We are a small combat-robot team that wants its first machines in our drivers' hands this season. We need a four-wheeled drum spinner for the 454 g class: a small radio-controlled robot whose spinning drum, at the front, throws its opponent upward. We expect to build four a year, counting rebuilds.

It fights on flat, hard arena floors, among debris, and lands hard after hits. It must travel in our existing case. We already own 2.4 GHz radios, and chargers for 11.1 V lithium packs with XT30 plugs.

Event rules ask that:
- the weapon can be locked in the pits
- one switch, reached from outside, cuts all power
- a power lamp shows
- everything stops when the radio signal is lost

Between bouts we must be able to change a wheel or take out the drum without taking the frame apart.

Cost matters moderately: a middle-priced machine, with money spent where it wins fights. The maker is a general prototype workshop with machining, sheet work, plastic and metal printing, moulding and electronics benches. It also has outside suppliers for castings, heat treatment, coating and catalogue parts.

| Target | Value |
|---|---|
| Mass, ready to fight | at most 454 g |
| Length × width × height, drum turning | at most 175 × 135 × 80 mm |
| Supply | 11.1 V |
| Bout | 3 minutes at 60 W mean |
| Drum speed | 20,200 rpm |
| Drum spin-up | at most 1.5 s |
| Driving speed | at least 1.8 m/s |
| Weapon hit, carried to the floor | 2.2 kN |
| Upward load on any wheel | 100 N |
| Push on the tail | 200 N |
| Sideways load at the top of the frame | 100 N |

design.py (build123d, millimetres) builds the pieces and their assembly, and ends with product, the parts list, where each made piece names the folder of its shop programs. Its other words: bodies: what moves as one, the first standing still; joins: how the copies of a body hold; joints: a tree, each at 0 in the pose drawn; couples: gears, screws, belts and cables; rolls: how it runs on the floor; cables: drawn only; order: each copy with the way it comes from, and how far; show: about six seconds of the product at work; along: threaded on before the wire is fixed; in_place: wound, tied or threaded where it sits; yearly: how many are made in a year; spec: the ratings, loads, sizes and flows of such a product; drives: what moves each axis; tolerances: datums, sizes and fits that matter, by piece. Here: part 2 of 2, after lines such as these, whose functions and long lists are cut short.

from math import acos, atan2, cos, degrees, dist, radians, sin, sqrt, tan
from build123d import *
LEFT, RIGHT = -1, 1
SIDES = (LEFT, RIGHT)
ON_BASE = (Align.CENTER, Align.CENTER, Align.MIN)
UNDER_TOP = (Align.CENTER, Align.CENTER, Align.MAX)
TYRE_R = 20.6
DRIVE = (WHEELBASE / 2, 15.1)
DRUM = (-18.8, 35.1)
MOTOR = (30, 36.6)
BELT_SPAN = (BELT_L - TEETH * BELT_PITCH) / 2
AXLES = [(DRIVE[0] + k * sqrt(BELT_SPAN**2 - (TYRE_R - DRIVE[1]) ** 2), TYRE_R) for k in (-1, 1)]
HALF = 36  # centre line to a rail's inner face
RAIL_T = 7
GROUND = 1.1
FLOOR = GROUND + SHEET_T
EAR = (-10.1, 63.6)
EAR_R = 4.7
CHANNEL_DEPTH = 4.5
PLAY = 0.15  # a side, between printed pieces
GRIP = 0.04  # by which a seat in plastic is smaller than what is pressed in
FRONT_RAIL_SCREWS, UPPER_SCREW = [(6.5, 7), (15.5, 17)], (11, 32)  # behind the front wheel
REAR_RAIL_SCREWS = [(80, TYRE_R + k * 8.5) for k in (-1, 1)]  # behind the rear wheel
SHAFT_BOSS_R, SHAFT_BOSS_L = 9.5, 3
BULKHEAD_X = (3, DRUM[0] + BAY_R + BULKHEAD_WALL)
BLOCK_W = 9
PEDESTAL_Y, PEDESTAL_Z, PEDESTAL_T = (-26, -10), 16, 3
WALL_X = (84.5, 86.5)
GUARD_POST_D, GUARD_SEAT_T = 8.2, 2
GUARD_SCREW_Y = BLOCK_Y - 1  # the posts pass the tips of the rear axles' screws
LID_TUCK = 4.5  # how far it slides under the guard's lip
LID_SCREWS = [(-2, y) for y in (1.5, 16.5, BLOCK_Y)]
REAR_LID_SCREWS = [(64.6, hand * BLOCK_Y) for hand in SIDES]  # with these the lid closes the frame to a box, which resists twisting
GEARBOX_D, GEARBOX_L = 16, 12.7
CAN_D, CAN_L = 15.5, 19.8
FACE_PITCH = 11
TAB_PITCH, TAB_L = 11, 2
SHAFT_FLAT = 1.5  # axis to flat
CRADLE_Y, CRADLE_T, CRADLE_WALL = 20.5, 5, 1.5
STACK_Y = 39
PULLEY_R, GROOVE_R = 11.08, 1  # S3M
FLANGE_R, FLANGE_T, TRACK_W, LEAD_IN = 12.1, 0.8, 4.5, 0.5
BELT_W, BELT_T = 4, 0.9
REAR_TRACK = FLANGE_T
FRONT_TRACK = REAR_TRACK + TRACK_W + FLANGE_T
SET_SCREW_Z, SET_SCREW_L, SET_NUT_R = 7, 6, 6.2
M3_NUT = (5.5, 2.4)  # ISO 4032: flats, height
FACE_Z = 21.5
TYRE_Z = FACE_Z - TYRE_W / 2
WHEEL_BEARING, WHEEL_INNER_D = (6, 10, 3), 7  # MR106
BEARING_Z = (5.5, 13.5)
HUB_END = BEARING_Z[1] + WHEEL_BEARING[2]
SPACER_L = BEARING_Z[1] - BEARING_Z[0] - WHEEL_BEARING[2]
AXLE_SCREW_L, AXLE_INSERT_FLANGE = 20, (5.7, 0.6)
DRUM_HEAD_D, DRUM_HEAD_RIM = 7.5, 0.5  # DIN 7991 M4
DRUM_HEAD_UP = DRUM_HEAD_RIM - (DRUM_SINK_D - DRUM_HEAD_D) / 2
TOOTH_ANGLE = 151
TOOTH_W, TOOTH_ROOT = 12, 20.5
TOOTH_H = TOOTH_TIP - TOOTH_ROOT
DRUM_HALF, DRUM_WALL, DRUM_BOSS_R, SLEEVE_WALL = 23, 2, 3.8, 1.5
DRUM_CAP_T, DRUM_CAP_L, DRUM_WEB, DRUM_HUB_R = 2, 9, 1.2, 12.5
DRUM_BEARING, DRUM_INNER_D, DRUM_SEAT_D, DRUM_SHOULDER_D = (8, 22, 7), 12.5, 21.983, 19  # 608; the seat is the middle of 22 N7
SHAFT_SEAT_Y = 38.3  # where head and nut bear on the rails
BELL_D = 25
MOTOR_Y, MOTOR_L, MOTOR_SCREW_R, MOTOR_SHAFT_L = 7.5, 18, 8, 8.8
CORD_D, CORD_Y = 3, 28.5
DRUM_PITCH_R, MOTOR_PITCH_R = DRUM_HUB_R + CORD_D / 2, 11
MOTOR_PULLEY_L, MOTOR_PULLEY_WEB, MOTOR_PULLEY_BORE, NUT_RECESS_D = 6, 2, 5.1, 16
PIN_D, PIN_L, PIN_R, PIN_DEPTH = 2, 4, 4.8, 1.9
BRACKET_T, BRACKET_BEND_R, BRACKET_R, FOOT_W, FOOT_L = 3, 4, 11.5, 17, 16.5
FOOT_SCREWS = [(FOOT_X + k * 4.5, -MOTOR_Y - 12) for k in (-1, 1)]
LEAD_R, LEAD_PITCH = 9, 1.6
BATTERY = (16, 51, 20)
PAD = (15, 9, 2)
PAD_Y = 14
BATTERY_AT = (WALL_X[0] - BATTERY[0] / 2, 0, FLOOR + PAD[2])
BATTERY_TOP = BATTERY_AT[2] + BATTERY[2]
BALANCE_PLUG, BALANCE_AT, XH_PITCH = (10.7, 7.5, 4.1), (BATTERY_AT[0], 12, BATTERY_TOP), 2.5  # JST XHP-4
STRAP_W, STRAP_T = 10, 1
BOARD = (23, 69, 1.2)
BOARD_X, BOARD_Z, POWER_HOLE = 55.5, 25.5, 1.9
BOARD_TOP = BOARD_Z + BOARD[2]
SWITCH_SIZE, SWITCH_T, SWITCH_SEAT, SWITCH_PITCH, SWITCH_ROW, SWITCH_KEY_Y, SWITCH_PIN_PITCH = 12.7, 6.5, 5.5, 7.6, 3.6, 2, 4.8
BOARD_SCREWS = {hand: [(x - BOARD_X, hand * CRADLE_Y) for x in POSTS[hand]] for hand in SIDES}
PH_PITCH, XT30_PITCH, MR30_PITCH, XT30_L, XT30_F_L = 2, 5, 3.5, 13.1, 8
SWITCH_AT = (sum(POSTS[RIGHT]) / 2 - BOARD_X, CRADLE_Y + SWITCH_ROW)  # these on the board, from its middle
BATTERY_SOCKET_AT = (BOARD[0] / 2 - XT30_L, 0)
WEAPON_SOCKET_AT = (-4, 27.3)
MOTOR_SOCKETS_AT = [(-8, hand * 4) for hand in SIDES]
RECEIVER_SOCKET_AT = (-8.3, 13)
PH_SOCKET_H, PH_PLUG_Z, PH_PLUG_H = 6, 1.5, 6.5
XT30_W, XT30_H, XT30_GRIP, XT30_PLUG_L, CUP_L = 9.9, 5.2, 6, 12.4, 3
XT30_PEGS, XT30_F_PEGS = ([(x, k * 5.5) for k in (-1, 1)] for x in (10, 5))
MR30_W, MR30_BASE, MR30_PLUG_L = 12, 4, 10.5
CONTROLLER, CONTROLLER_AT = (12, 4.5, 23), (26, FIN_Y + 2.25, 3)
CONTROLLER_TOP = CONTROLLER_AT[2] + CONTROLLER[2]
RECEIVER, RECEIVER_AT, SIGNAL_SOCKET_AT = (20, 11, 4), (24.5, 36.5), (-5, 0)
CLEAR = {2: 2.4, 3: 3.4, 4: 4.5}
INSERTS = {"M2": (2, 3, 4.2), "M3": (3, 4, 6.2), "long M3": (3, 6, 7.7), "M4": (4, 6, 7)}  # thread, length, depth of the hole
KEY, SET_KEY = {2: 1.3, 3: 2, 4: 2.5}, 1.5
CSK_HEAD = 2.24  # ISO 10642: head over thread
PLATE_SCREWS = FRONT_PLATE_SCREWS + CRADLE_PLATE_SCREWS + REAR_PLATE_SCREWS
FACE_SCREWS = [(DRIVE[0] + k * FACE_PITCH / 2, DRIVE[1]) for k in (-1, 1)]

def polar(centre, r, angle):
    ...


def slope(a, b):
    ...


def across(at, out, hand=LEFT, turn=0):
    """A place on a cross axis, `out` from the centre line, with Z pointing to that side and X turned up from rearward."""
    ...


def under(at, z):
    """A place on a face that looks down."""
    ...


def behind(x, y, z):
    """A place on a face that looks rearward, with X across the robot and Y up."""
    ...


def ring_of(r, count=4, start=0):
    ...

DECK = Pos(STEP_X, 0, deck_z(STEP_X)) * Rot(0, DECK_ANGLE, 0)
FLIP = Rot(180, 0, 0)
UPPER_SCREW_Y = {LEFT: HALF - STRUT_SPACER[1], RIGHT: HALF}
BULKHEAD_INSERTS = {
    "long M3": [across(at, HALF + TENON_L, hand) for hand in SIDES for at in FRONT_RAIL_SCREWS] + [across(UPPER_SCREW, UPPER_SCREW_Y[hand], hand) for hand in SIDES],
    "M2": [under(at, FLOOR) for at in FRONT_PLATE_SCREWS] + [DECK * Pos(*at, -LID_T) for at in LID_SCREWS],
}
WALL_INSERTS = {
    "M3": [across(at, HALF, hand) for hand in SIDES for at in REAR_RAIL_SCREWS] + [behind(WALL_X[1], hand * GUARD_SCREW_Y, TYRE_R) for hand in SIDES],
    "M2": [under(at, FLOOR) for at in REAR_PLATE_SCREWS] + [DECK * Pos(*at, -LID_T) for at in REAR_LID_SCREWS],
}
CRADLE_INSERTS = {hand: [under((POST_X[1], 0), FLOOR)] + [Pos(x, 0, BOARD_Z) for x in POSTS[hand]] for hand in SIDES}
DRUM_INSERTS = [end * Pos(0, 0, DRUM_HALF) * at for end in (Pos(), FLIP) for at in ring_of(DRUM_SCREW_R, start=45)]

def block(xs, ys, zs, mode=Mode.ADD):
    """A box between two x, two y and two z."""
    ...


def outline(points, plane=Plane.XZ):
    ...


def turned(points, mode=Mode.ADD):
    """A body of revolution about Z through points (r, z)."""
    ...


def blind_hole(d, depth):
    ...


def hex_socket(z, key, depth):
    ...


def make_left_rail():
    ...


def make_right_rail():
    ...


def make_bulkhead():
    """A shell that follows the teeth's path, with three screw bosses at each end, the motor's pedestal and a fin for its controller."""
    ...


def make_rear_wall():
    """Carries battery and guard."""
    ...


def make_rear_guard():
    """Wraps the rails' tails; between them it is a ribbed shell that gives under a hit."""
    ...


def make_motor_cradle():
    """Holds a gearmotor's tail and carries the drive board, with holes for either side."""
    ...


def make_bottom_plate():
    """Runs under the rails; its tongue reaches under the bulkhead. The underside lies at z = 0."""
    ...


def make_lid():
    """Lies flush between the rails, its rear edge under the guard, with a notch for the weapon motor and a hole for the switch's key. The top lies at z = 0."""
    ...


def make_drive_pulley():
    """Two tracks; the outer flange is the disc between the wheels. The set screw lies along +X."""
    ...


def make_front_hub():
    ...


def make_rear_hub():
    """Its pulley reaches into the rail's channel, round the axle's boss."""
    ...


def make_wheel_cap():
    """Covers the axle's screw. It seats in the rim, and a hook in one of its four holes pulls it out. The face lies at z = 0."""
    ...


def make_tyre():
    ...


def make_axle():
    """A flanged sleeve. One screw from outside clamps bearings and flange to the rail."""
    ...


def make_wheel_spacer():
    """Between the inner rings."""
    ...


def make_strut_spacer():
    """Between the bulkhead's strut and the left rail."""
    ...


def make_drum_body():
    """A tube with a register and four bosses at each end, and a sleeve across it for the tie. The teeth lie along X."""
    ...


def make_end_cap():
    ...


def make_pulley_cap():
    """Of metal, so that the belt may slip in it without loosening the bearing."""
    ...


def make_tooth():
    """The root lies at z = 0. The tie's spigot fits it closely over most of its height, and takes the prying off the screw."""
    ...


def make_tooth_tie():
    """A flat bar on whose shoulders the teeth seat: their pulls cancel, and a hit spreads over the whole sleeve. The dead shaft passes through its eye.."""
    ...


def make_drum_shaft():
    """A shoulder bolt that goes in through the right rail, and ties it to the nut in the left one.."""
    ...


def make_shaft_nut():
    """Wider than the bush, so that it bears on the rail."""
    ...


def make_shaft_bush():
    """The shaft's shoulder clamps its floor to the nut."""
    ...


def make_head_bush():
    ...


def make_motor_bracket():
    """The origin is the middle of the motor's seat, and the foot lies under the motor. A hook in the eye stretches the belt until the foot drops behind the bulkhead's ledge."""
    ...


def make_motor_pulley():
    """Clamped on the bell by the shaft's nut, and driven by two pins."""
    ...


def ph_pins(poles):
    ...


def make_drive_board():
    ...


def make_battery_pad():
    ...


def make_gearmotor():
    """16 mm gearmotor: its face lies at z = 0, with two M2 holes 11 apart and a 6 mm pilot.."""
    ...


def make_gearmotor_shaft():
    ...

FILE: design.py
def make_weapon_stator():
    """Base and 20 x 8 stator of the outrunner, with four M3 holes on a 16 circle."""
    with BuildPart() as stator:
        turned([(1.55, 0), (BRACKET_R, 0), (BRACKET_R, 3.5), (4.5, 3.5), (4.5, 5.5), (10, 5.5), (10, 13.5), (4.5, 13.5), (4.5, 15.4), (1.55, 15.4)])
        with PolarLocations(MOTOR_SCREW_R, 4, start_angle=45):
            Cylinder(1.5, 3.5, align=ON_BASE, mode=Mode.SUBTRACT)
    return stator.part


def make_weapon_rotor():
    """Bell and M5 shaft of the outrunner."""
    bell, end = BELL_D / 2, MOTOR_L + MOTOR_SHAFT_L
    with BuildPart() as rotor:
        turned([(0, 0.5), (1.5, 0.5), (1.5, 15.5), (10.3, 15.5), (10.3, 4), (bell, 4), (bell, MOTOR_L - 1.2), (bell - 1.2, MOTOR_L),
                (2.5, MOTOR_L), (2.5, end - 0.4), (2.1, end), (0, end)])
        with Locations((0, 0, MOTOR_L)), PolarLocations(PIN_R, 2):
            blind_hole(PIN_D + 2 * PLAY, PIN_L - PIN_DEPTH + 0.1)
    return rotor.part


def make_drive_belt():
    """From the drive pulley along +X to a wheel. Drawn as its back, on the tips of the pulleys' teeth"""
    with BuildPart() as belt:
        with BuildSketch():
            with Locations((BELT_SPAN / 2, 0)):
                SlotCenterToCenter(BELT_SPAN, 2 * (PULLEY_R + BELT_T))
                SlotCenterToCenter(BELT_SPAN, 2 * PULLEY_R, mode=Mode.SUBTRACT)
        extrude(amount=BELT_W / 2, both=True)
    return belt.part


def make_weapon_belt():
    """From the drum along +X to the motor, stretched by 10 % to about 18 N. At full speed it passes twice the motor's peak, and slips only in a hit.."""
    span = dist(DRUM, MOTOR)
    wrap, drum, motor = degrees(acos((DRUM_PITCH_R - MOTOR_PITCH_R) / span)), (0, 0), (span, 0)
    with BuildPart() as belt:
        with BuildLine() as path:
            run = Line(polar(drum, DRUM_PITCH_R, wrap), polar(motor, MOTOR_PITCH_R, wrap))
            ThreePointArc(*[polar(motor, MOTOR_PITCH_R, a) for a in (wrap, 0, -wrap)])
            Line(polar(motor, MOTOR_PITCH_R, -wrap), polar(drum, DRUM_PITCH_R, -wrap))
            ThreePointArc(*[polar(drum, DRUM_PITCH_R, a) for a in (-wrap, 180, wrap)])
        with BuildSketch(Plane(run @ 0, z_dir=run % 0)):
            Circle(CORD_D / 2)
        sweep(path=path.wire())
    return belt.part


def sleeved(size, r):
    """A pack or small board in shrink sleeve, standing on z = 0."""
    with BuildPart() as pack:
        Box(*size, align=ON_BASE)
        fillet(pack.edges().filter_by(Axis.Y), r)
    return pack.part


def make_receiver():
    """With holes for the pins of its socket for channel 3."""
    with BuildPart() as receiver:
        add(sleeved(RECEIVER, 0.8))
        with Locations((*SIGNAL_SOCKET_AT, RECEIVER[2])), Locations(*ph_pins(3)):
            blind_hole(0.75, RECEIVER[2] - 0.8)
    return receiver.part


def make_battery_strap():
    """Round the battery and through the rear wall."""
    deep = BATTERY[0] + WALL_X[1] - WALL_X[0]
    with BuildPart() as strap:
        with BuildSketch(Plane.XZ):
            with Locations((WALL_X[1] - BATTERY_AT[0] - deep / 2, BATTERY[2] / 2)):
                RectangleRounded(deep + 2 * STRAP_T, BATTERY[2] + 2 * STRAP_T, STRAP_T)
                Rectangle(deep, BATTERY[2], mode=Mode.SUBTRACT)
        extrude(amount=STRAP_W / 2, both=True)
    return strap.part


def make_power_switch():
    """A screw that a hex key turns bridges the two pins."""
    with BuildPart() as switch:
        with BuildSketch():
            RectangleRounded(SWITCH_SIZE, SWITCH_SIZE, 1)
        extrude(amount=SWITCH_T)
        with Locations((0, -SWITCH_ROW, SWITCH_T)), GridLocations(SWITCH_PITCH, 0, 2, 1):
            CounterBoreHole(CLEAR[2] / 2, 2.15, SWITCH_T - SWITCH_SEAT, SWITCH_T)
        with BuildSketch(Plane.XY.offset(SWITCH_T)):
            with Locations((0, SWITCH_KEY_Y)):
                Circle(2.7)
                RegularPolygon(1.2, 6, major_radius=False, mode=Mode.SUBTRACT)
        extrude(amount=2)
        with Locations((0, SWITCH_ROW)), GridLocations(SWITCH_PIN_PITCH, 0, 2, 1):
            Cylinder(0.9, 2.5, align=UNDER_TOP)
    return switch.part


def nose(wide, x, less=0):
    """The keyed section of an XT30 or MR30 connector of that width, across X at x."""
    w, h = wide / 2 - 0.65 - less / 2, 2 - less / 2
    points = [(-w + 1.2, -h), (w, -h), (w, h), (-w + 1.2, h), (-w, h - 1.2), (-w, 1.2 - h)]
    return outline([(y, z + XT30_H / 2) for y, z in points], Plane.YZ.offset(x))


def board_legs(back, pegs):
    """The two bent pins and the two pegs of an XT30PW whose body begins at `back`."""
    for y in (-XT30_PITCH / 2, XT30_PITCH / 2):
        block((-0.9, back), (y - 0.9, y + 0.9), (1.7, 3.5))
        with Locations((0, y, 2)):
            Cylinder(0.9, 4.5, align=UNDER_TOP)
    with Locations(*pegs):
        Box(2, 1.6, 2, align=ON_BASE)
        Cylinder(0.45, 2, align=UNDER_TOP)


def solder_cups(end, pitch, poles, r):
    with Locations(*[behind(end, (k - (poles - 1) / 2) * pitch, XT30_H / 2) for k in range(poles)]):
        Cylinder(r, CUP_L, align=UNDER_TOP)


def make_battery_socket():
    """XT30PW-M, with its mouth toward +X."""
    with BuildPart() as socket:
        block((XT30_L - 9, XT30_L), (-XT30_W / 2, XT30_W / 2), (0, XT30_H))
        extrude(nose(XT30_W, XT30_L, GRIP), amount=XT30_GRIP, dir=(-1, 0, 0), mode=Mode.SUBTRACT)
        board_legs(XT30_L - 9, XT30_PEGS)
    return socket.part


def make_battery_plug():
    with BuildPart() as plug:
        extrude(nose(XT30_W, 0), amount=XT30_PLUG_L - CUP_L, dir=(1, 0, 0))
        solder_cups(XT30_PLUG_L, XT30_PITCH, 2, 1.4)
    return plug.part


def make_weapon_socket():
    """XT30PW-F, with its nose toward +X: the battery's plug doesn't fit it.."""
    with BuildPart() as socket:
        block((XT30_F_L - 4, XT30_F_L), (-XT30_W / 2, XT30_W / 2), (0, XT30_H))
        extrude(nose(XT30_W, XT30_F_L), amount=XT30_GRIP, dir=(1, 0, 0))
        board_legs(XT30_F_L - 4, XT30_F_PEGS)
    return socket.part


def make_phase_socket():
    """MR30-FB, on the weapon controller's end, with its nose toward +X."""
    with BuildPart() as socket:
        block((0, MR30_BASE), (-MR30_W / 2, MR30_W / 2), (0, XT30_H))
        extrude(nose(MR30_W, MR30_BASE), amount=XT30_GRIP, dir=(1, 0, 0))
    return socket.part


def shrouded_plug(wide, length, pitch, poles, cup_r):
    """XT30U-M or MR30-M, with its mouth at x = 0."""
    with BuildPart() as plug:
        block((0, length - CUP_L), (-wide / 2, wide / 2), (0, XT30_H))
        extrude(nose(wide, 0, GRIP), amount=XT30_GRIP, dir=(1, 0, 0), mode=Mode.SUBTRACT)
        solder_cups(length, pitch, poles, cup_r)
    return plug.part


def make_balance_plug():
    """By which the charger watches each cell."""
    with BuildPart() as plug:
        Box(*BALANCE_PLUG, align=ON_BASE)
        with Locations((0, 0, BALANCE_PLUG[2])), GridLocations(3 * XH_PITCH, 0, 2, 1):
            Box(0.8, BALANCE_PLUG[1] - 2, 0.6, align=ON_BASE)
    return plug.part


def ph_plug(poles, less=0):
    """JST PH housing with its key."""
    with BuildPart() as plug:
        Box(3.3 - less, poles * PH_PITCH + 0.7 - less, PH_PLUG_H, align=ON_BASE)
        block((-2.25, 0), (-0.5, 0.5), (1, PH_PLUG_H))
    return plug.part


def ph_socket(poles):
    """JST PH upright header."""
    with BuildPart() as socket:
        Box(4.5, poles * PH_PITCH + 1.9, PH_SOCKET_H, align=ON_BASE)
        with Locations((0, 0, PH_PLUG_Z)):
            add(ph_plug(poles, GRIP), mode=Mode.SUBTRACT)
        with Locations(*ph_pins(poles)):
            Cylinder(0.34, 3, align=UNDER_TOP)
    return socket.part


# ---------------------------------------------------------------- standard parts

def tip(d, length):
    return [(d / 2, 0.1 * d - length), (0.4 * d, -length), (0, -length)]


def countersunk_screw(d, length, head=None, rim=0):
    head = head or CSK_HEAD * d
    with BuildPart() as screw:
        turned([(0, 0), (head / 2, 0), *([(head / 2, -rim)] if rim else []), (d / 2, (d - head) / 2 - rim), *tip(d, length)])
        hex_socket(0, KEY[d], 0.45 * d)
        if rim:  # the socket's drilled floor
            turned([(0, -0.45 * d), (KEY[d] / 2 - 0.05, -0.45 * d), (0, -0.45 * d - 0.3 * KEY[d])], Mode.SUBTRACT)
    return screw.part


def button_screw(d, length):
    with BuildPart() as screw:
        turned([(0, 0.55 * d), (0.42 * d, 0.55 * d), (0.75 * d, 0.36 * d), (0.95 * d, 0.09 * d), (0.95 * d, 0), (d / 2, 0), *tip(d, length)])
        hex_socket(0.55 * d, KEY[d], 0.4 * d)
    return screw.part


def flanged_screw(d, length):
    """ISO 7380-2."""
    with BuildPart() as screw:
        add(button_screw(d, length))
        Cylinder(1.15 * d, 0.2 * d, align=ON_BASE)
        hex_socket(0.55 * d, KEY[d], 0.4 * d)
    return screw.part


def pan_screw(d, length):
    with BuildPart() as screw:
        turned([(0, 0.8 * d), (0.6 * d, 0.8 * d), (0.87 * d, 0.6 * d), (d, 0.35 * d), (d, 0), (d / 2, 0), *tip(d, length)])
        with Locations((0, 0, 0.8 * d)), PolarLocations(0, 2, angular_range=180):
            Box(d, 0.25 * d, 0.5 * d, align=UNDER_TOP, mode=Mode.SUBTRACT)
    return screw.part


def wafer_screw(d, length):
    """With an ultra-low head."""
    with BuildPart() as screw:
        turned([(0, 0.25 * d), (0.9 * d, 0.25 * d), (d, 0.15 * d), (d, 0), (d / 2, 0), *tip(d, length)])
        hex_socket(0.25 * d, KEY[d], 0.5 * d)
    return screw.part


def set_screw(d, length):
    with BuildPart() as screw:
        turned([(0, 0), (d / 2, 0), *tip(d, length)])
        hex_socket(0, SET_KEY, 2)
    return screw.part


def hex_nut(d, flats, height, collar=0):
    """With a collar it is a locknut."""
    with BuildPart() as nut:
        with BuildSketch():
            RegularPolygon(flats / 2, 6, major_radius=False)
        extrude(amount=height)
        if collar:
            turned([(0, height), (0.47 * flats, height), (0.4 * flats, height + collar), (0, height + collar)])
        Hole(d / 2)
    return nut.part


def insert(kind, flange=None):
    d, length, _ = INSERTS[kind]
    with BuildPart() as part:
        Cylinder((d + 1) / 2, length + (flange[1] if flange else 0), align=UNDER_TOP)
        if flange:
            Cylinder(flange[0] / 2, flange[1], align=UNDER_TOP)
        Hole(d / 2)
    return part.part


def dowel(d, length):
    with BuildPart() as pin:
        Cylinder(d / 2, length, align=ON_BASE)
        chamfer(pin.edges().filter_by(GeomType.CIRCLE), 0.1 * d)
    return pin.part


def inner_ring(size, shoulder):
    with BuildPart() as ring:
        Cylinder(shoulder / 2, size[2], align=ON_BASE)
        Hole(size[0] / 2)
    return ring.part


def outer_ring(size, shoulder):
    """With its balls, and its shields set back from the faces."""
    inside, land, outside, wide = shoulder / 2 + 0.1, 0.44 * size[1], size[1] / 2, size[2]
    with BuildPart() as ring:
        turned([(inside, 0.3), (land, 0.3), (land, 0), (outside, 0), (outside, wide), (land, wide), (land, wide - 0.3), (inside, wide - 0.3)])
    return ring.part


# ---------------------------------------------------------------- assembly

WHEELS = [across(at, STACK_Y, hand) for hand in SIDES for at in AXLES]
WHEEL_NAMES = ["front left wheel", "rear left wheel", "front right wheel", "rear right wheel"]
DRIVES = [across(DRIVE, STACK_Y, hand, 90) for hand in SIDES]
ON_DRUM = across(DRUM, 0, turn=TOOTH_ANGLE)
DRUM_ENDS = [ON_DRUM * end * Pos(0, 0, DRUM_HALF) for end in (Pos(), FLIP)]
TEETH_AT = [ON_DRUM * Rot(0, 0, turn) * behind(TOOTH_ROOT, 0, 0) for turn in (0, 180)]
ON_MOTOR = across(MOTOR, MOTOR_Y)
ON_BOARD = Pos(BOARD_X, 0, BOARD_TOP)
ON_WEAPON_SOCKET = ON_BOARD * Pos(*WEAPON_SOCKET_AT) * Rot(0, 0, 180)
ON_CONTROLLER = Plane((CONTROLLER_AT[0], CONTROLLER_AT[1] - XT30_H / 2, CONTROLLER_TOP), x_dir=(0, 0, 1), z_dir=(0, 1, 0)).location
ON_RECEIVER = behind(BULKHEAD_X[1], *RECEIVER_AT)
ON_SIGNAL_SOCKET = ON_RECEIVER * Pos(*SIGNAL_SOCKET_AT, RECEIVER[2])
# Two pads lie under the battery, and one is squeezed by a quarter at each of its ends
PADS = [Pos(BATTERY_AT[0], hand * PAD_Y, FLOOR) for hand in SIDES] + [
    Plane((WALL_X[0] - PAD[1] / 2, hand * (HALF - BLOCK_W), BATTERY_AT[2] + BATTERY[2] / 2), x_dir=(0, 0, 1), z_dir=(0, -hand, 0)).location for hand in SIDES]


def up(z):
    return Pos(0, 0, z)


if __name__ == "__main__":
    tyre, axle, tooth, cradle = make_tyre(), make_axle(), make_tooth(), make_motor_cradle()
    front_hub, rear_hub, wheel_cap, spacer, pulley = make_front_hub(), make_rear_hub(), make_wheel_cap(), make_wheel_spacer(), make_drive_pulley()
    gearmotor, gearmotor_shaft, belt, pad = make_gearmotor(), make_gearmotor_shaft(), make_drive_belt(), make_battery_pad()
    wheel_inner, wheel_outer = inner_ring(WHEEL_BEARING, WHEEL_INNER_D), outer_ring(WHEEL_BEARING, WHEEL_INNER_D)
    drum_inner, drum_outer = inner_ring(DRUM_BEARING, DRUM_INNER_D), outer_ring(DRUM_BEARING, DRUM_INNER_D)
    m2_insert, m3_insert, long_insert, m4_insert = (insert(kind) for kind in INSERTS)
    axle_insert, axle_screw = insert("M3", AXLE_INSERT_FLANGE), flanged_screw(3, AXLE_SCREW_L)
    flat_m2, short_rail_screw, long_rail_screw = countersunk_screw(2, 5), countersunk_screw(3, 8), countersunk_screw(3, 12)
    drum_screw, tooth_screw = (countersunk_screw(4, length, DRUM_HEAD_D, DRUM_HEAD_RIM) for length in (8, 16))
    mount_screw, pan_m2, switch_screw, lid_screw = button_screw(3, 6), pan_screw(2, 4), pan_screw(2, 10), wafer_screw(2, 4)
    pulley_screw, pulley_nut, pin = set_screw(3, SET_SCREW_L), hex_nut(3, *M3_NUT), dowel(PIN_D, PIN_L)
    motor_socket, motor_plug = ph_socket(2), ph_plug(2)
    outside, channel = HALF + RAIL_T, HALF + RAIL_T - CHANNEL_DEPTH
    assembly = Compound(children=[
        Pos(0, -HALF, 0) * make_left_rail(),  # Left rail-1
        Pos(0, HALF, 0) * make_right_rail(),  # Right rail-1
        Pos() * make_bulkhead(),  # Bulkhead-1
        Pos() * make_rear_wall(),  # Rear wall-1
        Pos() * make_rear_guard(),  # Rear guard-1
        up(GROUND) * make_bottom_plate(),  # Bottom plate-1
        DECK * make_lid(),  # Lid-1
        *[Pos(0, hand * CRADLE_Y, 0) * cradle for hand in SIDES],  # Motor cradle
        *[at * long_insert for at in BULKHEAD_INSERTS["long M3"]],  # Long M3 insert
        *[at * m3_insert for at in WALL_INSERTS["M3"]],  # M3 insert
        *[at * m2_insert for at in BULKHEAD_INSERTS["M2"] + WALL_INSERTS["M2"]],  # M2 insert
        *[Pos(0, hand * CRADLE_Y, 0) * at * m2_insert for hand in SIDES for at in CRADLE_INSERTS[hand]],  # M2 insert
        *[across(at, outside, hand) * long_rail_screw for hand in SIDES for at in FRONT_RAIL_SCREWS],  # Front rail screw
        across(UPPER_SCREW, outside, RIGHT) * long_rail_screw,  # Front rail screw-5
        across(UPPER_SCREW, outside) * countersunk_screw(3, 16),  # Strut screw-1
        across(UPPER_SCREW, UPPER_SCREW_Y[LEFT]) * make_strut_spacer(),  # Strut spacer-1
        *[across(at, channel, hand) * short_rail_screw for hand in SIDES for at in REAR_RAIL_SCREWS],  # Rear rail screw
        *[under(at, GROUND) * flat_m2 for at in PLATE_SCREWS],  # Plate screw
        *[DECK * Pos(*at) * lid_screw for at in LID_SCREWS + REAR_LID_SCREWS],  # Lid screw
        *[behind(WALL_X[1] + GUARD_SEAT_T, hand * GUARD_SCREW_Y, TYRE_R) * mount_screw for hand in SIDES],  # Guard screw

        *[across(DRIVE, HALF, hand) * gearmotor for hand in SIDES],  # Gearmotor
        *[across(DRIVE, HALF, hand, 90) * gearmotor_shaft for hand in SIDES],  # Gearmotor shaft
        *[across(at, channel, hand) * flat_m2 for hand in SIDES for at in FACE_SCREWS],  # Gearmotor screw
        *[at * pulley for at in DRIVES],  # Drive pulley
        *[at * behind(SHAFT_FLAT + SET_SCREW_L, 0, SET_SCREW_Z) * pulley_screw for at in DRIVES],  # Pulley set screw
        *[at * behind(SET_NUT_R - M3_NUT[1], 0, SET_SCREW_Z) * Rot(0, 0, 90) * pulley_nut for at in DRIVES],  # Pulley nut
        *[across(DRIVE, STACK_Y + track + TRACK_W / 2, hand, slope(DRIVE, at)) * belt for hand in SIDES for at, track in zip(AXLES, (FRONT_TRACK, REAR_TRACK))],  # Drive belt
        *[at * axle for at in WHEELS],  # Axle
        *[at * up(HALF - STACK_Y) * FLIP * axle_insert for at in WHEELS],  # Axle insert
        *[at * up(HUB_END) * axle_screw for at in WHEELS],  # Axle screw
        *[at * front_hub for at in WHEELS[::2]],  # Front hub
        *[at * rear_hub for at in WHEELS[1::2]],  # Rear hub
        *[at * up(z) * wheel_inner for at in WHEELS for z in BEARING_Z],  # Wheel bearing inner ring
        *[at * up(z) * wheel_outer for at in WHEELS for z in BEARING_Z],  # Wheel bearing outer ring
        *[at * up(BEARING_Z[1] - SPACER_L) * spacer for at in WHEELS],  # Wheel spacer
        *[at * up(TYRE_Z) * tyre for at in WHEELS],  # Tyre
        *[at * up(FACE_Z) * wheel_cap for at in WHEELS],  # Wheel cap

        ON_DRUM * make_drum_body(),  # Drum body-1
        DRUM_ENDS[0] * make_pulley_cap(),  # Pulley cap-1
        DRUM_ENDS[1] * make_end_cap(),  # End cap-1
        *[ON_DRUM * at * m4_insert for at in DRUM_INSERTS],  # M4 insert
        *[ON_DRUM * at * up(DRUM_CAP_T + DRUM_HEAD_UP) * Rot(0, 0, -TOOTH_ANGLE) * drum_screw for at in DRUM_INSERTS],  # Drum screw
        ON_DRUM * Rot(0, 90, 0) * make_tooth_tie(),  # Tooth tie-1
        *[at * tooth for at in TEETH_AT],  # Tooth
        *[at * up(TOOTH_H + DRUM_HEAD_RIM) * tooth_screw for at in TEETH_AT],  # Tooth screw
        *[at * up(DRUM_CAP_L - DRUM_BEARING[2]) * drum_inner for at in DRUM_ENDS],  # Drum bearing inner ring
        *[at * up(DRUM_CAP_L - DRUM_BEARING[2]) * drum_outer for at in DRUM_ENDS],  # Drum bearing outer ring
        across(DRUM, 0) * make_drum_shaft(),  # Drum shaft-1
        across(DRUM, SHAFT_SEAT_Y) * make_shaft_nut(),  # Shaft nut-1
        across(DRUM, HALF - SHAFT_BOSS_L, LEFT) * FLIP * make_shaft_bush(),  # Shaft bush-1
        across(DRUM, HALF - SHAFT_BOSS_L, RIGHT) * FLIP * make_head_bush(),  # Head bush-1

        Pos(MOTOR[0], -MOTOR_Y, MOTOR[1]) * make_motor_bracket(),  # Motor bracket-1
        *[under(at, PEDESTAL_Z - PEDESTAL_T) * mount_screw for at in FOOT_SCREWS],  # Bracket screw
        ON_MOTOR * make_weapon_stator(),  # Weapon motor stator-1
        ON_MOTOR * make_weapon_rotor(),  # Weapon motor rotor-1
        *[ON_MOTOR * at * up(-BRACKET_T) * FLIP * mount_screw for at in ring_of(MOTOR_SCREW_R, start=45)],  # Motor screw
        ON_MOTOR * up(MOTOR_L) * make_motor_pulley(),  # Motor pulley-1
        *[ON_MOTOR * at * up(MOTOR_L + PIN_DEPTH - PIN_L) * pin for at in ring_of(PIN_R, 2)],  # Drive pin
        ON_MOTOR * up(MOTOR_L + MOTOR_PULLEY_WEB) * hex_nut(5, 8, 4.7, 1.5),  # Motor nut-1
        across(DRUM, CORD_Y, turn=slope(DRUM, MOTOR)) * make_weapon_belt(),  # Weapon belt-1

        Pos(BOARD_X, 0, BOARD_Z) * make_drive_board(),  # Drive board-1
        *[ON_BOARD * Pos(*at) * pan_m2 for at in BOARD_SCREWS[LEFT]],  # Board screw

        ON_BOARD * Pos(*SWITCH_AT) * make_power_switch(),  # Power switch-1
        *[ON_BOARD * Pos(*at, SWITCH_SEAT) * switch_screw for at in BOARD_SCREWS[RIGHT]],  # Switch screw
        ON_BOARD * Pos(*BATTERY_SOCKET_AT) * make_battery_socket(),  # Battery socket-1
        ON_BOARD * Pos(BOARD[0] / 2 - XT30_GRIP, 0) * make_battery_plug(),  # Battery plug-1
        ON_WEAPON_SOCKET * make_weapon_socket(),  # Weapon socket-1
        ON_WEAPON_SOCKET * Pos(XT30_F_L, 0) * shrouded_plug(XT30_W, XT30_PLUG_L, XT30_PITCH, 2, 1.4),  # Weapon plug-1
        *[ON_BOARD * Pos(*at) * motor_socket for at in MOTOR_SOCKETS_AT],  # Motor socket
        *[ON_BOARD * Pos(*at, PH_PLUG_Z) * motor_plug for at in MOTOR_SOCKETS_AT],  # Motor plug
        ON_BOARD * Pos(*RECEIVER_SOCKET_AT) * ph_socket(4),  # Receiver socket-1
        ON_BOARD * Pos(*RECEIVER_SOCKET_AT, PH_PLUG_Z) * ph_plug(4),  # Receiver plug-1
        ON_RECEIVER * make_receiver(),  # Receiver-1
        ON_SIGNAL_SOCKET * ph_socket(3),  # Signal socket-1
        ON_SIGNAL_SOCKET * up(PH_PLUG_Z) * ph_plug(3),  # Signal plug-1
        Pos(*CONTROLLER_AT) * sleeved(CONTROLLER, 0.8),  # Weapon controller-1
        ON_CONTROLLER * make_phase_socket(),  # Phase socket-1
        ON_CONTROLLER * Pos(MR30_BASE, 0) * shrouded_plug(MR30_W, MR30_PLUG_L, MR30_PITCH, 3, 1.1),  # Phase plug-1
        *[at * pad for at in PADS],  # Battery pad
        Pos(*BATTERY_AT) * sleeved(BATTERY, 1),  # Battery-1
        Pos(*BATTERY_AT) * make_battery_strap(),  # Battery strap-1
        Pos(*BALANCE_AT) * make_balance_plug(),  # Balance plug-1
    ])


# ---------------------------------------------------------------- product

def copies(name, first, last=None):
    return [f"{name}-{k}" for k in range(first, (last or first) + 1)]


def put(names, way, travel):
    return {"put": [names] if isinstance(names, str) else names, "from": list(way), "travel": travel}


def made(name, material, finish):
    return {name: {"folder": name.lower().replace(" ", "_"), "material": material, "finish": finish}}


def thread(d, pitch, start, end, male=False, at=(0, 0)):
    return {"male": male, "d": d, "pitch": pitch, "from": [*at, start], "to": [*at, end]}


def bearing(name, k):
    return [f"{name} bearing inner ring-{k}", f"{name} bearing outer ring-{k}"]


def hub_of(k):
    return f"{'Front' if k % 2 else 'Rear'} hub-{(k + 1) // 2}"


def hinge(name, at, y):
    return {"name": name, "type": "hinge", "on": "chassis", "moves": name, "at": [at[0], y, at[1]], "axis": [0, -1, 0]}


def facing(place):
    return list(Plane(place).z_dir)


def inserts_in(name, places, first):
    return [put(f"{name}-{first + k}", facing(at), 6) for k, at in enumerate(places)]


def side_module(hand):
    """A rail with its bush, the axles' inserts, its gearmotor and its cradle."""
    k, out, back = (1 if hand == LEFT else 2), (0, hand, 0), (0, -hand, 0)
    cradle = {"group": f"cradle {k}", "steps": [{"put": [f"Motor cradle-{k}"]}, *inserts_in("M2 insert", CRADLE_INSERTS[hand], 8 + 3 * k)]}
    nose_steps = [{"put": ["Left rail-1"]}, put("Shaft nut-1", AHEAD, 26), put("Shaft bush-1", back, 8)] if hand == LEFT else [{"put": ["Right rail-1"]}, put("Head bush-1", back, 8)]
    return [cradle, {"group": f"side {k}", "steps": [
        *nose_steps,
        put(copies("Axle insert", 2 * k - 1, 2 * k), back, 8),
        put([f"Gearmotor-{k}", f"Gearmotor shaft-{k}"], back, 18),
        put(copies("Gearmotor screw", 2 * k - 1, 2 * k), out, 12),
        put(f"@cradle {k}", back, 25)]}]


def wheel_group(k):
    out = (0, LEFT if k < 3 else RIGHT, 0)
    return {"group": f"wheel {k}", "steps": [
        {"put": [hub_of(k)]},
        put(bearing("Wheel", 2 * k - 1), (0, -out[1], 0), 10),
        put(f"Wheel spacer-{k}", out, 14),
        put(bearing("Wheel", 2 * k), out, 10),
        put(f"Axle-{k}", (0, -out[1], 0), 18),
        put(f"Tyre-{k}", out, 12)]}


def running_gear(hand):
    k, out = (1 if hand == LEFT else 2), (0, hand, 0)
    front, rear = 2 * k - 1, 2 * k
    return [
        {"group": f"pulley {k}", "steps": [{"put": [f"Drive pulley-{k}"]}, put(f"Pulley nut-{k}", (0, -hand, 0), 12)]},
        put(f"@pulley {k}", out, 15),
        put(f"Pulley set screw-{k}", (0, 0, 1), 12),
        {"put": [f"Drive belt-{rear}"], "in_place": "wound"},
        put(f"@wheel {rear}", out, 22),
        {"put": [f"Drive belt-{front}"], "in_place": "wound"},
        put(f"@wheel {front}", out, 18),
        # Each wheel is drawn out along its slot with about 10 N while its screw is tightened
        put(copies("Axle screw", front, rear), out, 28),
        put(copies("Wheel cap", front, rear), out, 12)]


def wire(d, colour, *stations):
    return {"d": d, "finish": f"{colour} rubber", "through": [["chassis", list(at), list(way)] for at, way in stations]}


def on_board(at, z=0):
    return BOARD_X + at[0], at[1], BOARD_TOP + z


UP, DOWN, AHEAD, ASTERN, TO_LEFT, TO_RIGHT = (0, 0, 1), (0, 0, -1), (-1, 0, 0), (1, 0, 0), (0, -1, 0), (0, 1, 0)
AWG18, AWG20, AWG24, AWG26 = 2.2, 1.5, 1.2, 1  # over the silicone
PLUG_TOP = PH_PLUG_Z + PH_PLUG_H
PLUG_END = BOARD_X + BOARD[0] / 2 - XT30_GRIP + XT30_PLUG_L
PLUG_Z = BOARD_TOP + XT30_H / 2
LEADS_Y = BATTERY_AT[1] - BATTERY[1] / 2 + 2.8
CONTROLLER_FACE = CONTROLLER_AT[1] + CONTROLLER[1] / 2
RECEIVER_FACE = BULKHEAD_X[1] + RECEIVER[2]
SIGNAL_Y = RECEIVER_AT[0] + SIGNAL_SOCKET_AT[0]
TAB_Y = HALF - GEARBOX_L - CAN_L - TAB_L / 2


def battery_lead(side, colour):
    """From the plug round to the left, and down into the pack's end."""
    y, x = side * XT30_PITCH / 2, PLUG_END + 8.2 + side * 1.3
    return wire(AWG18, colour, ((PLUG_END, y, PLUG_Z), ASTERN), ((x, y - x + PLUG_END, PLUG_Z), TO_LEFT), ((x, LEADS_Y, BATTERY_TOP), (0, -1, -1)))


def weapon_lead(side, colour):
    """From the controller's foot, up and back into its plug."""
    r, x, y, z = 3 * AWG18, BOARD_X + WEAPON_SOCKET_AT[0] - XT30_F_L - XT30_PLUG_L, WEAPON_SOCKET_AT[1] + side * XT30_PITCH / 2, 9 - side * XT30_PITCH / 2
    return wire(AWG18, colour, ((x - r, CONTROLLER_FACE, z), TO_RIGHT), ((x - r, y - r, z), TO_RIGHT), ((x - r, y, z + r), UP), ((x - r, y, PLUG_Z - r), UP), ((x, y, PLUG_Z), ASTERN))


def phase_lead(k):
    """From the motor through the bracket's notch, and over into its plug."""
    r, x, y, z = 3 * AWG20, CONTROLLER_AT[0] - k * MR30_PITCH, CONTROLLER_AT[1], CONTROLLER_TOP + MR30_BASE + MR30_PLUG_L
    start, fan = (MOTOR[0] - LEAD_R, -MOTOR_Y, MOTOR[1] + k * LEAD_PITCH), 0.1 * (1 - k)
    return wire(AWG20, "black", (start, TO_RIGHT), ((start[0] + 3 * fan, BRACKET_T - MOTOR_Y, start[2]), (2 * fan, 1, 0.1)), ((x - r * fan, y - r, z + r), (fan, 1, 0)), ((x, y, z), DOWN))


def gearmotor_leads(hand, socket):
    """From the two tabs, up ahead of the board and over into the plug."""
    near, far = (on_board((socket[0], socket[1] + hand * k * PH_PITCH / 2), PLUG_TOP) for k in (-1, 1))
    upper, lower = ((DRIVE[0], hand * TAB_Y, DRIVE[1] + k * TAB_PITCH / 2) for k in (1, -1))
    return [
        wire(AWG24, "red", (upper, (-1, 0, 1.5)), ((40, near[1], near[2]), UP), ((43.7, near[1], near[2] + 3.8), ASTERN), (near, DOWN)),
        wire(AWG24, "black", (lower, AHEAD), ((38.5, hand, DRIVE[1]), UP), ((38.5, hand, far[2] + 1), UP), ((43, hand * 3, far[2] + 5.8), (1, hand * 0.45, 0)), (far, DOWN))]


ORANGE, BLUE, ORANGE_METAL = "#c86e05 plastic", "#80a7bf plastic", "#c86e05 anodised aluminium"
GEARMOTOR = "brushed gear motor 16 mm, suppressed, 11.1 V, 2 A peak, 22.2:1, 1220 rpm"
OUTRUNNER = "sensorless brushless outrunner motor 2008, 2550 rpm/V, 11.1 V, 20 A, M5 shaft"
BOARD_PARTS = ["Battery socket-1", "Weapon socket-1", "Power switch-1", "Receiver socket-1", *copies("Motor socket", 1, 2)]

product = {
    "name": "Four-wheeled drum spinner combat robot",
    "yearly": 4,
    "pieces": {
        **made("Left rail", "PA12", ORANGE),
        **made("Right rail", "PA12", ORANGE),
        **made("Bulkhead", "PA12", ORANGE),
        **made("Rear wall", "PA12", ORANGE),
        **made("Motor cradle", "PA12", ORANGE),
        **made("Rear guard", "PA12", BLUE),
        **made("Bottom plate", "ABS", "#c69001 plastic"),
        **made("Lid", "PC", "clear"),
        **made("Drive pulley", "PA12", BLUE),
        **made("Front hub", "PA12", BLUE),
        **made("Rear hub", "PA12", BLUE),
        **made("Wheel cap", "PA12", BLUE),
        **made("Tyre", "rubber", "#646464 rubber"),  # two-part urethane rubber
        **made("Axle", "aluminium 7075-T6", "aluminium"),
        **made("Wheel spacer", "aluminium 7075-T6", "aluminium"),
        **made("Strut spacer", "aluminium 7075-T6", "aluminium"),
        **made("Drum body", "PA12", ORANGE),
        **made("Pulley cap", "aluminium 7075-T6", ORANGE_METAL),
        **made("End cap", "aluminium 7075-T6", ORANGE_METAL),
        **made("Tooth", "alloy steel 42CrMo4", "#9bb2c0 zinc steel"),
        **made("Tooth tie", "aluminium 7075-T6", "aluminium"),
        **made("Drum shaft", "aluminium 7075-T6", "aluminium"),
        **made("Shaft nut", "free-cutting steel 11SMnPb30", "blackened steel"),
        **made("Head bush", "aluminium 7075-T6", "aluminium"),
        **made("Shaft bush", "aluminium 7075-T6", "aluminium"),
        **made("Motor bracket", "aluminium 5052-H32", "#80a7bf anodised aluminium"),
        **made("Motor pulley", "aluminium 7075-T6", "aluminium"),
        **made("Drive board", "FR4", "green plastic"),
        **made("Battery pad", "foam", "black foam"),
        "Gearmotor": {"bought": GEARMOTOR, "finish": "steel", "material": "steel", "grams": 25,
                      "threads": [thread(2, 0.4, 0, -3.5, at=(k * FACE_PITCH / 2, 0)) for k in (-1, 1)]},
        "Gearmotor shaft": {"bought": GEARMOTOR, "finish": "steel", "material": "steel", "grams": 2},
        "Weapon motor stator": {"bought": OUTRUNNER, "finish": "copper", "material": "steel", "grams": 14,
                                "threads": [thread(3, 0.5, 0, 3.5, at=polar((0, 0), MOTOR_SCREW_R, 45 + 90 * k)) for k in range(4)]},
        "Weapon motor rotor": {"bought": OUTRUNNER, "finish": "#969696 paint", "material": "steel", "grams": 10,
                               "threads": [thread(5, 0.8, MOTOR_L + 1, MOTOR_L + MOTOR_SHAFT_L, male=True)]},
        "Drive belt": {"bought": "polyurethane timing belt S3M, 3 mm pitch, 159 long, 4 wide", "finish": "#c87410 rubber", "material": "TPU", "grams": 1},
        "Weapon belt": {"bought": "polyurethane round belt 3 x 160, 90 Shore A", "finish": "#e08a1e rubber", "material": "TPU", "grams": 1.4},
        "Wheel bearing inner ring": {"bought": "ball bearing MR106ZZ 6x10x3", "finish": "steel", "material": "steel", "grams": 0.25},
        "Wheel bearing outer ring": {"bought": "ball bearing MR106ZZ 6x10x3", "finish": "steel", "material": "steel", "grams": 0.5},
        "Drum bearing inner ring": {"bought": "ball bearing 608ZZ C3 8x22x7", "finish": "steel", "material": "steel", "grams": 3.4},
        "Drum bearing outer ring": {"bought": "ball bearing 608ZZ C3 8x22x7", "finish": "steel", "material": "steel", "grams": 8.6},
        "Battery": {"bought": "lithium polymer battery 3S 11.1 V 0.38 Ah 90C", "finish": "dark grey plastic", "material": "plastic", "grams": 32},
        "Battery strap": {"bought": "hook-and-loop strap 10 x 100", "finish": "black fabric", "material": "fabric", "grams": 0.6},
        "Power switch": {"bought": "screw power switch 40 A, with solder pins", "finish": "white plastic", "material": "PA6", "grams": 2.2},
        "Weapon controller": {"bought": "brushless speed controller 2-4S 20 A with current limit, brake and low-voltage cut-off", "finish": "black plastic", "material": "plastic", "grams": 5},
        "Receiver": {"bought": "radio receiver 2.4 GHz, 4 channels, 5 V, with failsafe and chip aerial", "finish": "black plastic", "material": "plastic", "grams": 1.5},
        "Battery socket": {"bought": "XT30PW-M socket 30 A", "finish": "yellow plastic", "material": "PA6", "grams": 1},
        "Battery plug": {"bought": "XT30U-F plug 30 A", "finish": "yellow plastic", "material": "PA6", "grams": 0.8},
        "Weapon socket": {"bought": "XT30PW-F socket 30 A", "finish": "yellow plastic", "material": "PA6", "grams": 1},
        "Weapon plug": {"bought": "XT30U-M plug 30 A", "finish": "yellow plastic", "material": "PA6", "grams": 0.8},
        "Phase socket": {"bought": "MR30-FB socket, 3 poles, 30 A", "finish": "yellow plastic", "material": "PA6", "grams": 1},
        "Phase plug": {"bought": "MR30-M plug, 3 poles, 30 A", "finish": "yellow plastic", "material": "PA6", "grams": 1},
        "Signal socket": {"bought": "JST B3B-PH-K socket", "finish": "white plastic", "material": "PA6", "grams": 0.15},
        "Signal plug": {"bought": "JST PHR-3 plug", "finish": "white plastic", "material": "PA6", "grams": 0.15},
        "Balance plug": {"bought": "JST XHP-4 plug", "finish": "white plastic", "material": "PA6", "grams": 0.3},
        "Motor socket": {"bought": "JST B2B-PH-K socket 2 A", "finish": "white plastic", "material": "PA6", "grams": 0.1},
        "Motor plug": {"bought": "JST PHR-2 plug 2 A", "finish": "white plastic", "material": "PA6", "grams": 0.1},
        "Receiver socket": {"bought": "JST B4B-PH-K socket", "finish": "white plastic", "material": "PA6", "grams": 0.2},
        "Receiver plug": {"bought": "JST PHR-4 plug", "finish": "white plastic", "material": "PA6", "grams": 0.2},
        "Drum screw": {"bought": "countersunk socket screw DIN 7991 M4x8, thread lock", "finish": "steel", "material": "steel", "grams": 1, "threads": [thread(4, 0.7, -2.3, -8, male=True)]},
        "Tooth screw": {"bought": "countersunk socket screw DIN 7991 M4x16 12.9, thread lock", "finish": "steel", "material": "steel", "grams": 1.7, "threads": [thread(4, 0.7, -2.3, -16, male=True)]},
        "Axle screw": {"bought": "flanged button head socket screw M3x20 (ISO 7380-2) with nylon patch", "finish": "blackened steel", "material": "steel", "grams": 1.2,
                       "threads": [thread(3, 0.5, 0, -AXLE_SCREW_L, male=True)]},
        "Axle insert": {"bought": "flanged heat-set insert M3x4.6", "finish": "brass", "material": "brass", "grams": 0.3, "threads": [thread(3, 0.5, 0, -INSERTS["M3"][1] - AXLE_INSERT_FLANGE[1])]},
        "Lid screw": {"bought": "ultra-low head socket screw M2x4 with nylon patch", "finish": "blackened steel", "material": "steel", "grams": 0.15, "threads": [thread(2, 0.4, 0, -4, male=True)]},
        "Front rail screw": {"bought": "ISO10642 M3x12 with nylon patch"},
        "Strut screw": {"bought": "ISO10642 M3x16 with nylon patch"},
        "Rear rail screw": {"bought": "ISO10642 M3x8 with nylon patch"},
        "Plate screw": {"bought": "ISO10642 M2x5 with nylon patch"},
        "Gearmotor screw": {"bought": "ISO10642 M2x5 with nylon patch"},
        "Guard screw": {"bought": "ISO7380 M3x6 with nylon patch"},
        "Bracket screw": {"bought": "ISO7380 M3x6 with nylon patch"},
        "Motor screw": {"bought": "ISO7380 M3x6 with nylon patch"},
        "Board screw": {"bought": "ISO7045 M2x4 with nylon patch"},
        "Switch screw": {"bought": "ISO7045 M2x10 with nylon patch"},
        "Pulley set screw": {"bought": "ISO4026 M3x6 with nylon patch"},
        "Motor nut": {"bought": "ISO7040 M5"},
        "Pulley nut": {"bought": "ISO4032 M3"},
        "Drive pin": {"bought": "ISO2338 2x4"},
        "M2 insert": {"bought": "INSERT M2x3"},
        "M3 insert": {"bought": "INSERT M3x4"},
        "Long M3 insert": {"bought": "INSERT M3x6"},
        "M4 insert": {"bought": "INSERT M4x6"},
    },
    "bodies": {
        "chassis": [],
        **{name: [f"Gearmotor shaft-{k}", f"Drive pulley-{k}", f"Pulley set screw-{k}", f"Pulley nut-{k}"] for k, name in enumerate(("left drive", "right drive"), 1)},
        **{name: [hub_of(k), f"Tyre-{k}", f"Wheel cap-{k}", *copies("Wheel bearing outer ring", 2 * k - 1, 2 * k)]
           for k, name in enumerate(WHEEL_NAMES, 1)},
        "drum": ["Drum body-1", "Pulley cap-1", "End cap-1", "Tooth tie-1", *copies("Tooth", 1, 2), *copies("Tooth screw", 1, 2),
                 *copies("M4 insert", 1, 8), *copies("Drum screw", 1, 8), *copies("Drum bearing outer ring", 1, 2)],
        "weapon rotor": ["Weapon motor rotor-1", "Motor pulley-1", "Motor nut-1", *copies("Drive pin", 1, 2)],
    },
    "joins": [
        *[[name, "Bulkhead-1", "press"] for name in copies("Long M3 insert", 1, 6) + copies("M2 insert", 1, 6)],
        *[[name, "Rear wall-1", "press"] for name in copies("M3 insert", 1, 6) + copies("M2 insert", 7, 10)],
        *[[name, f"Motor cradle-{k}", "press"] for k in (1, 2) for name in copies("M2 insert", 8 + 3 * k, 10 + 3 * k)],
        *[[f"Axle insert-{k}", "Left rail-1" if k < 3 else "Right rail-1", "press"] for k in range(1, 5)],
        *[[name, "Drum body-1", "press"] for name in copies("M4 insert", 1, 8)],
        *[[name, hub_of(k), "press"] for k in range(1, 5) for name in copies("Wheel bearing outer ring", 2 * k - 1, 2 * k)],
        *[[f"Tyre-{k}", hub_of(k), "glue"] for k in range(1, 5)],
        *[[f"Wheel cap-{k}", hub_of(k), "snap"] for k in range(1, 5)],
        ["Tooth tie-1", "Drum body-1", "glue"],
        ["Drum bearing outer ring-1", "Pulley cap-1", "press"],
        ["Drum bearing outer ring-2", "End cap-1", "press"],
        ["Shaft bush-1", "Left rail-1", "press"],
        ["Head bush-1", "Right rail-1", "press"],
        *[[name, "Motor pulley-1", "press"] for name in copies("Drive pin", 1, 2)],
        *[[name, "Drive board-1", "solder"] for name in BOARD_PARTS],
        ["Phase socket-1", "Weapon controller-1", "solder"],
        ["Signal socket-1", "Receiver-1", "solder"],
        *[[f"{name} plug-1", f"{name} socket-1", "press"] for name in ("Battery", "Weapon", "Phase", "Receiver", "Signal", "Motor")],
        ["Motor plug-2", "Motor socket-2", "press"],
        *[[name, "Bulkhead-1", "glue"] for name in ("Weapon controller-1", "Receiver-1")],
        *[[name, "Bottom plate-1", "glue"] for name in copies("Battery pad", 1, 2)],
        *[[name, "Rear wall-1", "glue"] for name in copies("Battery pad", 3, 4)],
        ["Battery strap-1", "Battery-1", "tie"],
        ["Battery strap-1", "Rear wall-1", "tie"],
    ],
    # The drum bearings' outer rings turn against the belt's pull, so their seats keep to the band of 22 N7, and stay tight in the warm caps
    "tolerances": {name: {"features": [{"at": [DRUM_SEAT_D / 2, 0, DRUM_CAP_L - DRUM_BEARING[2] / 2], "size": "JS7"}]} for name in ("Pulley cap", "End cap")},
    "joints": [
        hinge("left drive", DRIVE, -HALF),
        hinge("right drive", DRIVE, HALF),
        *[hinge(name, at, hand * (STACK_Y + BEARING_Z[1])) for name, (hand, at) in zip(WHEEL_NAMES, [(hand, at) for hand in SIDES for at in AXLES])],
        hinge("drum", DRUM, 0),
        hinge("weapon rotor", MOTOR, -MOTOR_Y - MOTOR_L / 2),
    ],
    "couples": [
        *[{"follows": name, "drive": "left drive" if k < 3 else "right drive", "between": [hub_of(k), f"Drive pulley-{(k + 1) // 2}"], "belt": f"Drive belt-{k}"}
          for k, name in enumerate(WHEEL_NAMES, 1)],
        {"follows": "weapon rotor", "drive": "drum", "between": ["Motor pulley-1", "Pulley cap-1"], "belt": "Weapon belt-1"},
    ],
    "drives": [
        *[{"joint": name, "by": [f"Gearmotor-{k}", f"Gearmotor shaft-{k}"], "rated": 0.05, "peak": 0.12, "speed": 5700} for k, name in enumerate(("left drive", "right drive"), 1)],
        {"joint": "drum", "by": ["Weapon motor stator-1", "Weapon motor rotor-1"], "rated": 0.045, "peak": 0.095, "speed": 121200},
    ],
    "rolls": {"along": [-1, 0, 0], "wheels": [[name, f"Tyre-{k}"] for k, name in enumerate(WHEEL_NAMES, 1)], "driven_by": "rear left wheel"},
    # Rail VM, 11.1 V, 24 A peak: battery (34 A lasting), XT30 plug, then 25 A fuse and power switch on the drive board. The switch is the stop: it cuts every drive.
    # Weapon controller, limited to 20 A: XT30 plug and two 18 AWG wires from VM; MR30 plug and three 20 AWG phases to the weapon motor; PH plug to channel 3 of the receiver.
    # Gearmotors, 2 A peak each: one DRV8871 bridge each on the drive board, a PH plug and two 24 AWG wires.
    # The pack has no protection circuit: the charger watches its cells by the balance lead. A spin-up draws VM down to about 9.2 V, for 0.8 s only.
    # Weapon controller and mixer, on the drive board, stop their motors when VM stays under 9 V for 3 s, or the signal fails; the mixer's firmware is left out
    # Rail 5 V, 0.1 A: regulator on the drive board; it feeds the power lamp and, by a four-core lead with channels 1 and 2, the receiver.
    # Rail 3.3 V, 10 mA: a second regulator, on the 5 V rail; it feeds the mixer, at the level of the receiver's pulses.
    "cables": [
        battery_lead(1, "red"),
        battery_lead(-1, "black"),
        *[wire(AWG26, colour, ((x, BALANCE_AT[1] + BALANCE_PLUG[1] / 2, BATTERY_TOP + BALANCE_PLUG[2] / 2), TO_RIGHT), ((x, BATTERY_AT[1] + BATTERY[1] / 2 - 1, BATTERY_TOP), (0, 1, -0.8)))
          for x, colour in zip([BALANCE_AT[0] + (k - 1.5) * XH_PITCH for k in range(4)], ("black", "blue", "yellow", "red"))],
        weapon_lead(1, "red"),
        weapon_lead(-1, "black"),
        *[phase_lead(k) for k in (-1, 0, 1)],
        *[lead for hand, socket in zip(SIDES, MOTOR_SOCKETS_AT) for lead in gearmotor_leads(hand, socket)],
        wire(2, "grey", ((RECEIVER_FACE, 30, 39), ASTERN), ((34, 23, 41), (1, -1, 0)), ((42, 16.5, 41), (1, -0.7, 0)), (on_board(RECEIVER_SOCKET_AT, PLUG_TOP), DOWN)),
        wire(AWG24, "white", ((RECEIVER_FACE + PLUG_TOP, SIGNAL_Y, RECEIVER_AT[1]), ASTERN), ((32, SIGNAL_Y, 32.5), DOWN), ((29.5, SIGNAL_Y, 24), DOWN), ((29.5, CONTROLLER_FACE, 19), TO_LEFT)),
    ],
    "order": [
        *side_module(LEFT),
        *side_module(RIGHT),
        {"group": "motor pulley", "steps": [{"put": ["Motor pulley-1"]}, put(copies("Drive pin", 1, 2), TO_RIGHT, 5)]},
        {"group": "weapon motor", "steps": [
            {"put": ["Motor bracket-1"]},
            put(["Weapon motor stator-1", "Weapon motor rotor-1"], TO_LEFT, 5),
            put(copies("Motor screw", 1, 4), TO_RIGHT, 8),
            put("@motor pulley", TO_LEFT, 12),
            put("Motor nut-1", TO_LEFT, 10)]},
        {"group": "controller", "steps": [{"put": ["Weapon controller-1"]}, put("Phase socket-1", UP, 5)]},
        {"group": "receiver", "steps": [{"put": ["Receiver-1"]}, put("Signal socket-1", ASTERN, 5)]},
        {"group": "bulkhead", "steps": [
            {"put": ["Bulkhead-1"]},
            *inserts_in("Long M3 insert", BULKHEAD_INSERTS["long M3"], 1),
            *inserts_in("M2 insert", BULKHEAD_INSERTS["M2"], 1),
            put("@weapon motor", ASTERN, 20),
            put(copies("Bracket screw", 1, 2), DOWN, 20),
            put("@controller", ASTERN, 20),
            put("@receiver", ASTERN, 20),
            {"put": ["Phase plug-1"], "path": [[0, 0, XT30_GRIP + 1], [20, 0, 0]]},
            put("Signal plug-1", ASTERN, 8)]},
        {"group": "rear wall", "steps": [
            {"put": ["Rear wall-1"]},
            *inserts_in("M3 insert", WALL_INSERTS["M3"], 1),
            *inserts_in("M2 insert", WALL_INSERTS["M2"], 7),
            put(copies("Battery pad", 3, 4), AHEAD, 14)]},
        {"group": "pulley cap", "steps": [{"put": ["Pulley cap-1"]}, put(bearing("Drum", 1), TO_LEFT, 8)]},
        {"group": "end cap", "steps": [{"put": ["End cap-1"]}, put(bearing("Drum", 2), TO_RIGHT, 8)]},
        # The finished drum is balanced on a mandrel, to 0.5 g mm at each end. On the light side its screws give way to longer ones, filed to weight:
        # each millimetre gives 1.5 g mm, and 8 more have room. Caps and screws are then marked, and the registers bring them back to their places.
        {"group": "drum", "steps": [
            {"put": ["Drum body-1"]},
            *inserts_in("M4 insert", [ON_DRUM * at for at in DRUM_INSERTS], 1),
            put("Tooth tie-1", facing(TEETH_AT[0]), 50),
            put("@pulley cap", TO_LEFT, 5),
            put("@end cap", TO_RIGHT, 5),
            put(copies("Drum screw", 1, 4), TO_LEFT, 12),
            put(copies("Drum screw", 5, 8), TO_RIGHT, 12),
            *[put(f"{name}-{k}", facing(at), 18) for name in ("Tooth", "Tooth screw") for k, at in enumerate(TEETH_AT, 1)]]},
        *[wheel_group(k) for k in range(1, 5)],
        {"group": "board", "steps": [
            {"put": ["Drive board-1"]},
            put(BOARD_PARTS, UP, 6)]},
        {"put": ["@side 2"]},
        put("@bulkhead", TO_LEFT, 80),
        put("@rear wall", TO_LEFT, 10),
        put(copies("Front rail screw", 3, 5) + copies("Rear rail screw", 3, 4), TO_RIGHT, 14),
        put("@side 1", TO_LEFT, 40),
        put(copies("Front rail screw", 1, 2) + copies("Rear rail screw", 1, 2), TO_LEFT, 14),
        put("@drum", AHEAD, 50),
        {"put": ["Weapon belt-1"], "in_place": "wound"},  # looped round the strut and over both pulleys as the drum goes in
        put("Drum shaft-1", TO_RIGHT, 88),  # with thread lock
        put("Strut spacer-1", UP, 30),
        put("Strut screw-1", TO_LEFT, 18),
        # The rear belts go on before the bottom plate closes the way under their pulleys; later a pulley is drawn off with its belt
        *running_gear(LEFT),
        *running_gear(RIGHT),
        put("Bottom plate-1", DOWN, 10),
        put(copies("Plate screw", 1, len(PLATE_SCREWS)), DOWN, 8),
        put(copies("Battery pad", 1, 2), UP, 15),
        put("@board", UP, 25),
        put(copies("Board screw", 1, 2) + copies("Switch screw", 1, 2), UP, 12),
        put(["Receiver plug-1", *copies("Motor plug", 1, 2)], UP, 8),
        put("Weapon plug-1", AHEAD, 7),
        put("Battery-1", UP, 40),
        put("Balance plug-1", UP, 20),
        {"put": ["Battery strap-1"], "in_place": "threaded"},
        put("Rear guard-1", ASTERN, 25),
        put(copies("Guard screw", 1, 2), ASTERN, 28),
        put("Battery plug-1", ASTERN, 7),
        {"put": ["Lid-1"], "path": [list(Plane(DECK).x_dir * -LID_TUCK), list(Plane(DECK).z_dir * 20)]},
        put(copies("Lid screw", 1, 5), facing(DECK), 8),
    ],
    "show": [
        {"move": {"drum": -720}, "seconds": 1.5},
        {"move": {"left drive": 720, "right drive": 720, "drum": -2880}, "seconds": 2.5, "steady": True},
        {"move": {"left drive": 0, "right drive": 0, "drum": -4320}, "seconds": 2},
    ],
    # The mass is an estimate: the pieces' own 441 g, with 9 g for wire, copper, board parts, solder and glue. The class limit is 454 g.
    # A hit of the tooth, 2.2 kN, comes back through the bearings (1.37 kN static each) and the shaft; the rails' feet, 1.1 above the floor, pass it on.
    "spec": {"grams": 450, "size": [157, 121, 68.3], "volts": 11.1, "watts": 60, "run_hours": 0.05, "rpm": 20200,
             "loads": [{"on": "Tyre-1", "newtons": 100, "way": UP}, {"on": "Tyre-2", "newtons": 100, "way": UP}, {"on": "Rear guard-1", "newtons": 200, "way": AHEAD},
                       {"on": "Left rail-1", "newtons": 100, "way": TO_LEFT, "at": [EAR[0], -HALF, EAR[1] - EAR_R]},
                       {"on": "Drum shaft-1", "newtons": 2200, "way": DOWN}]},
}
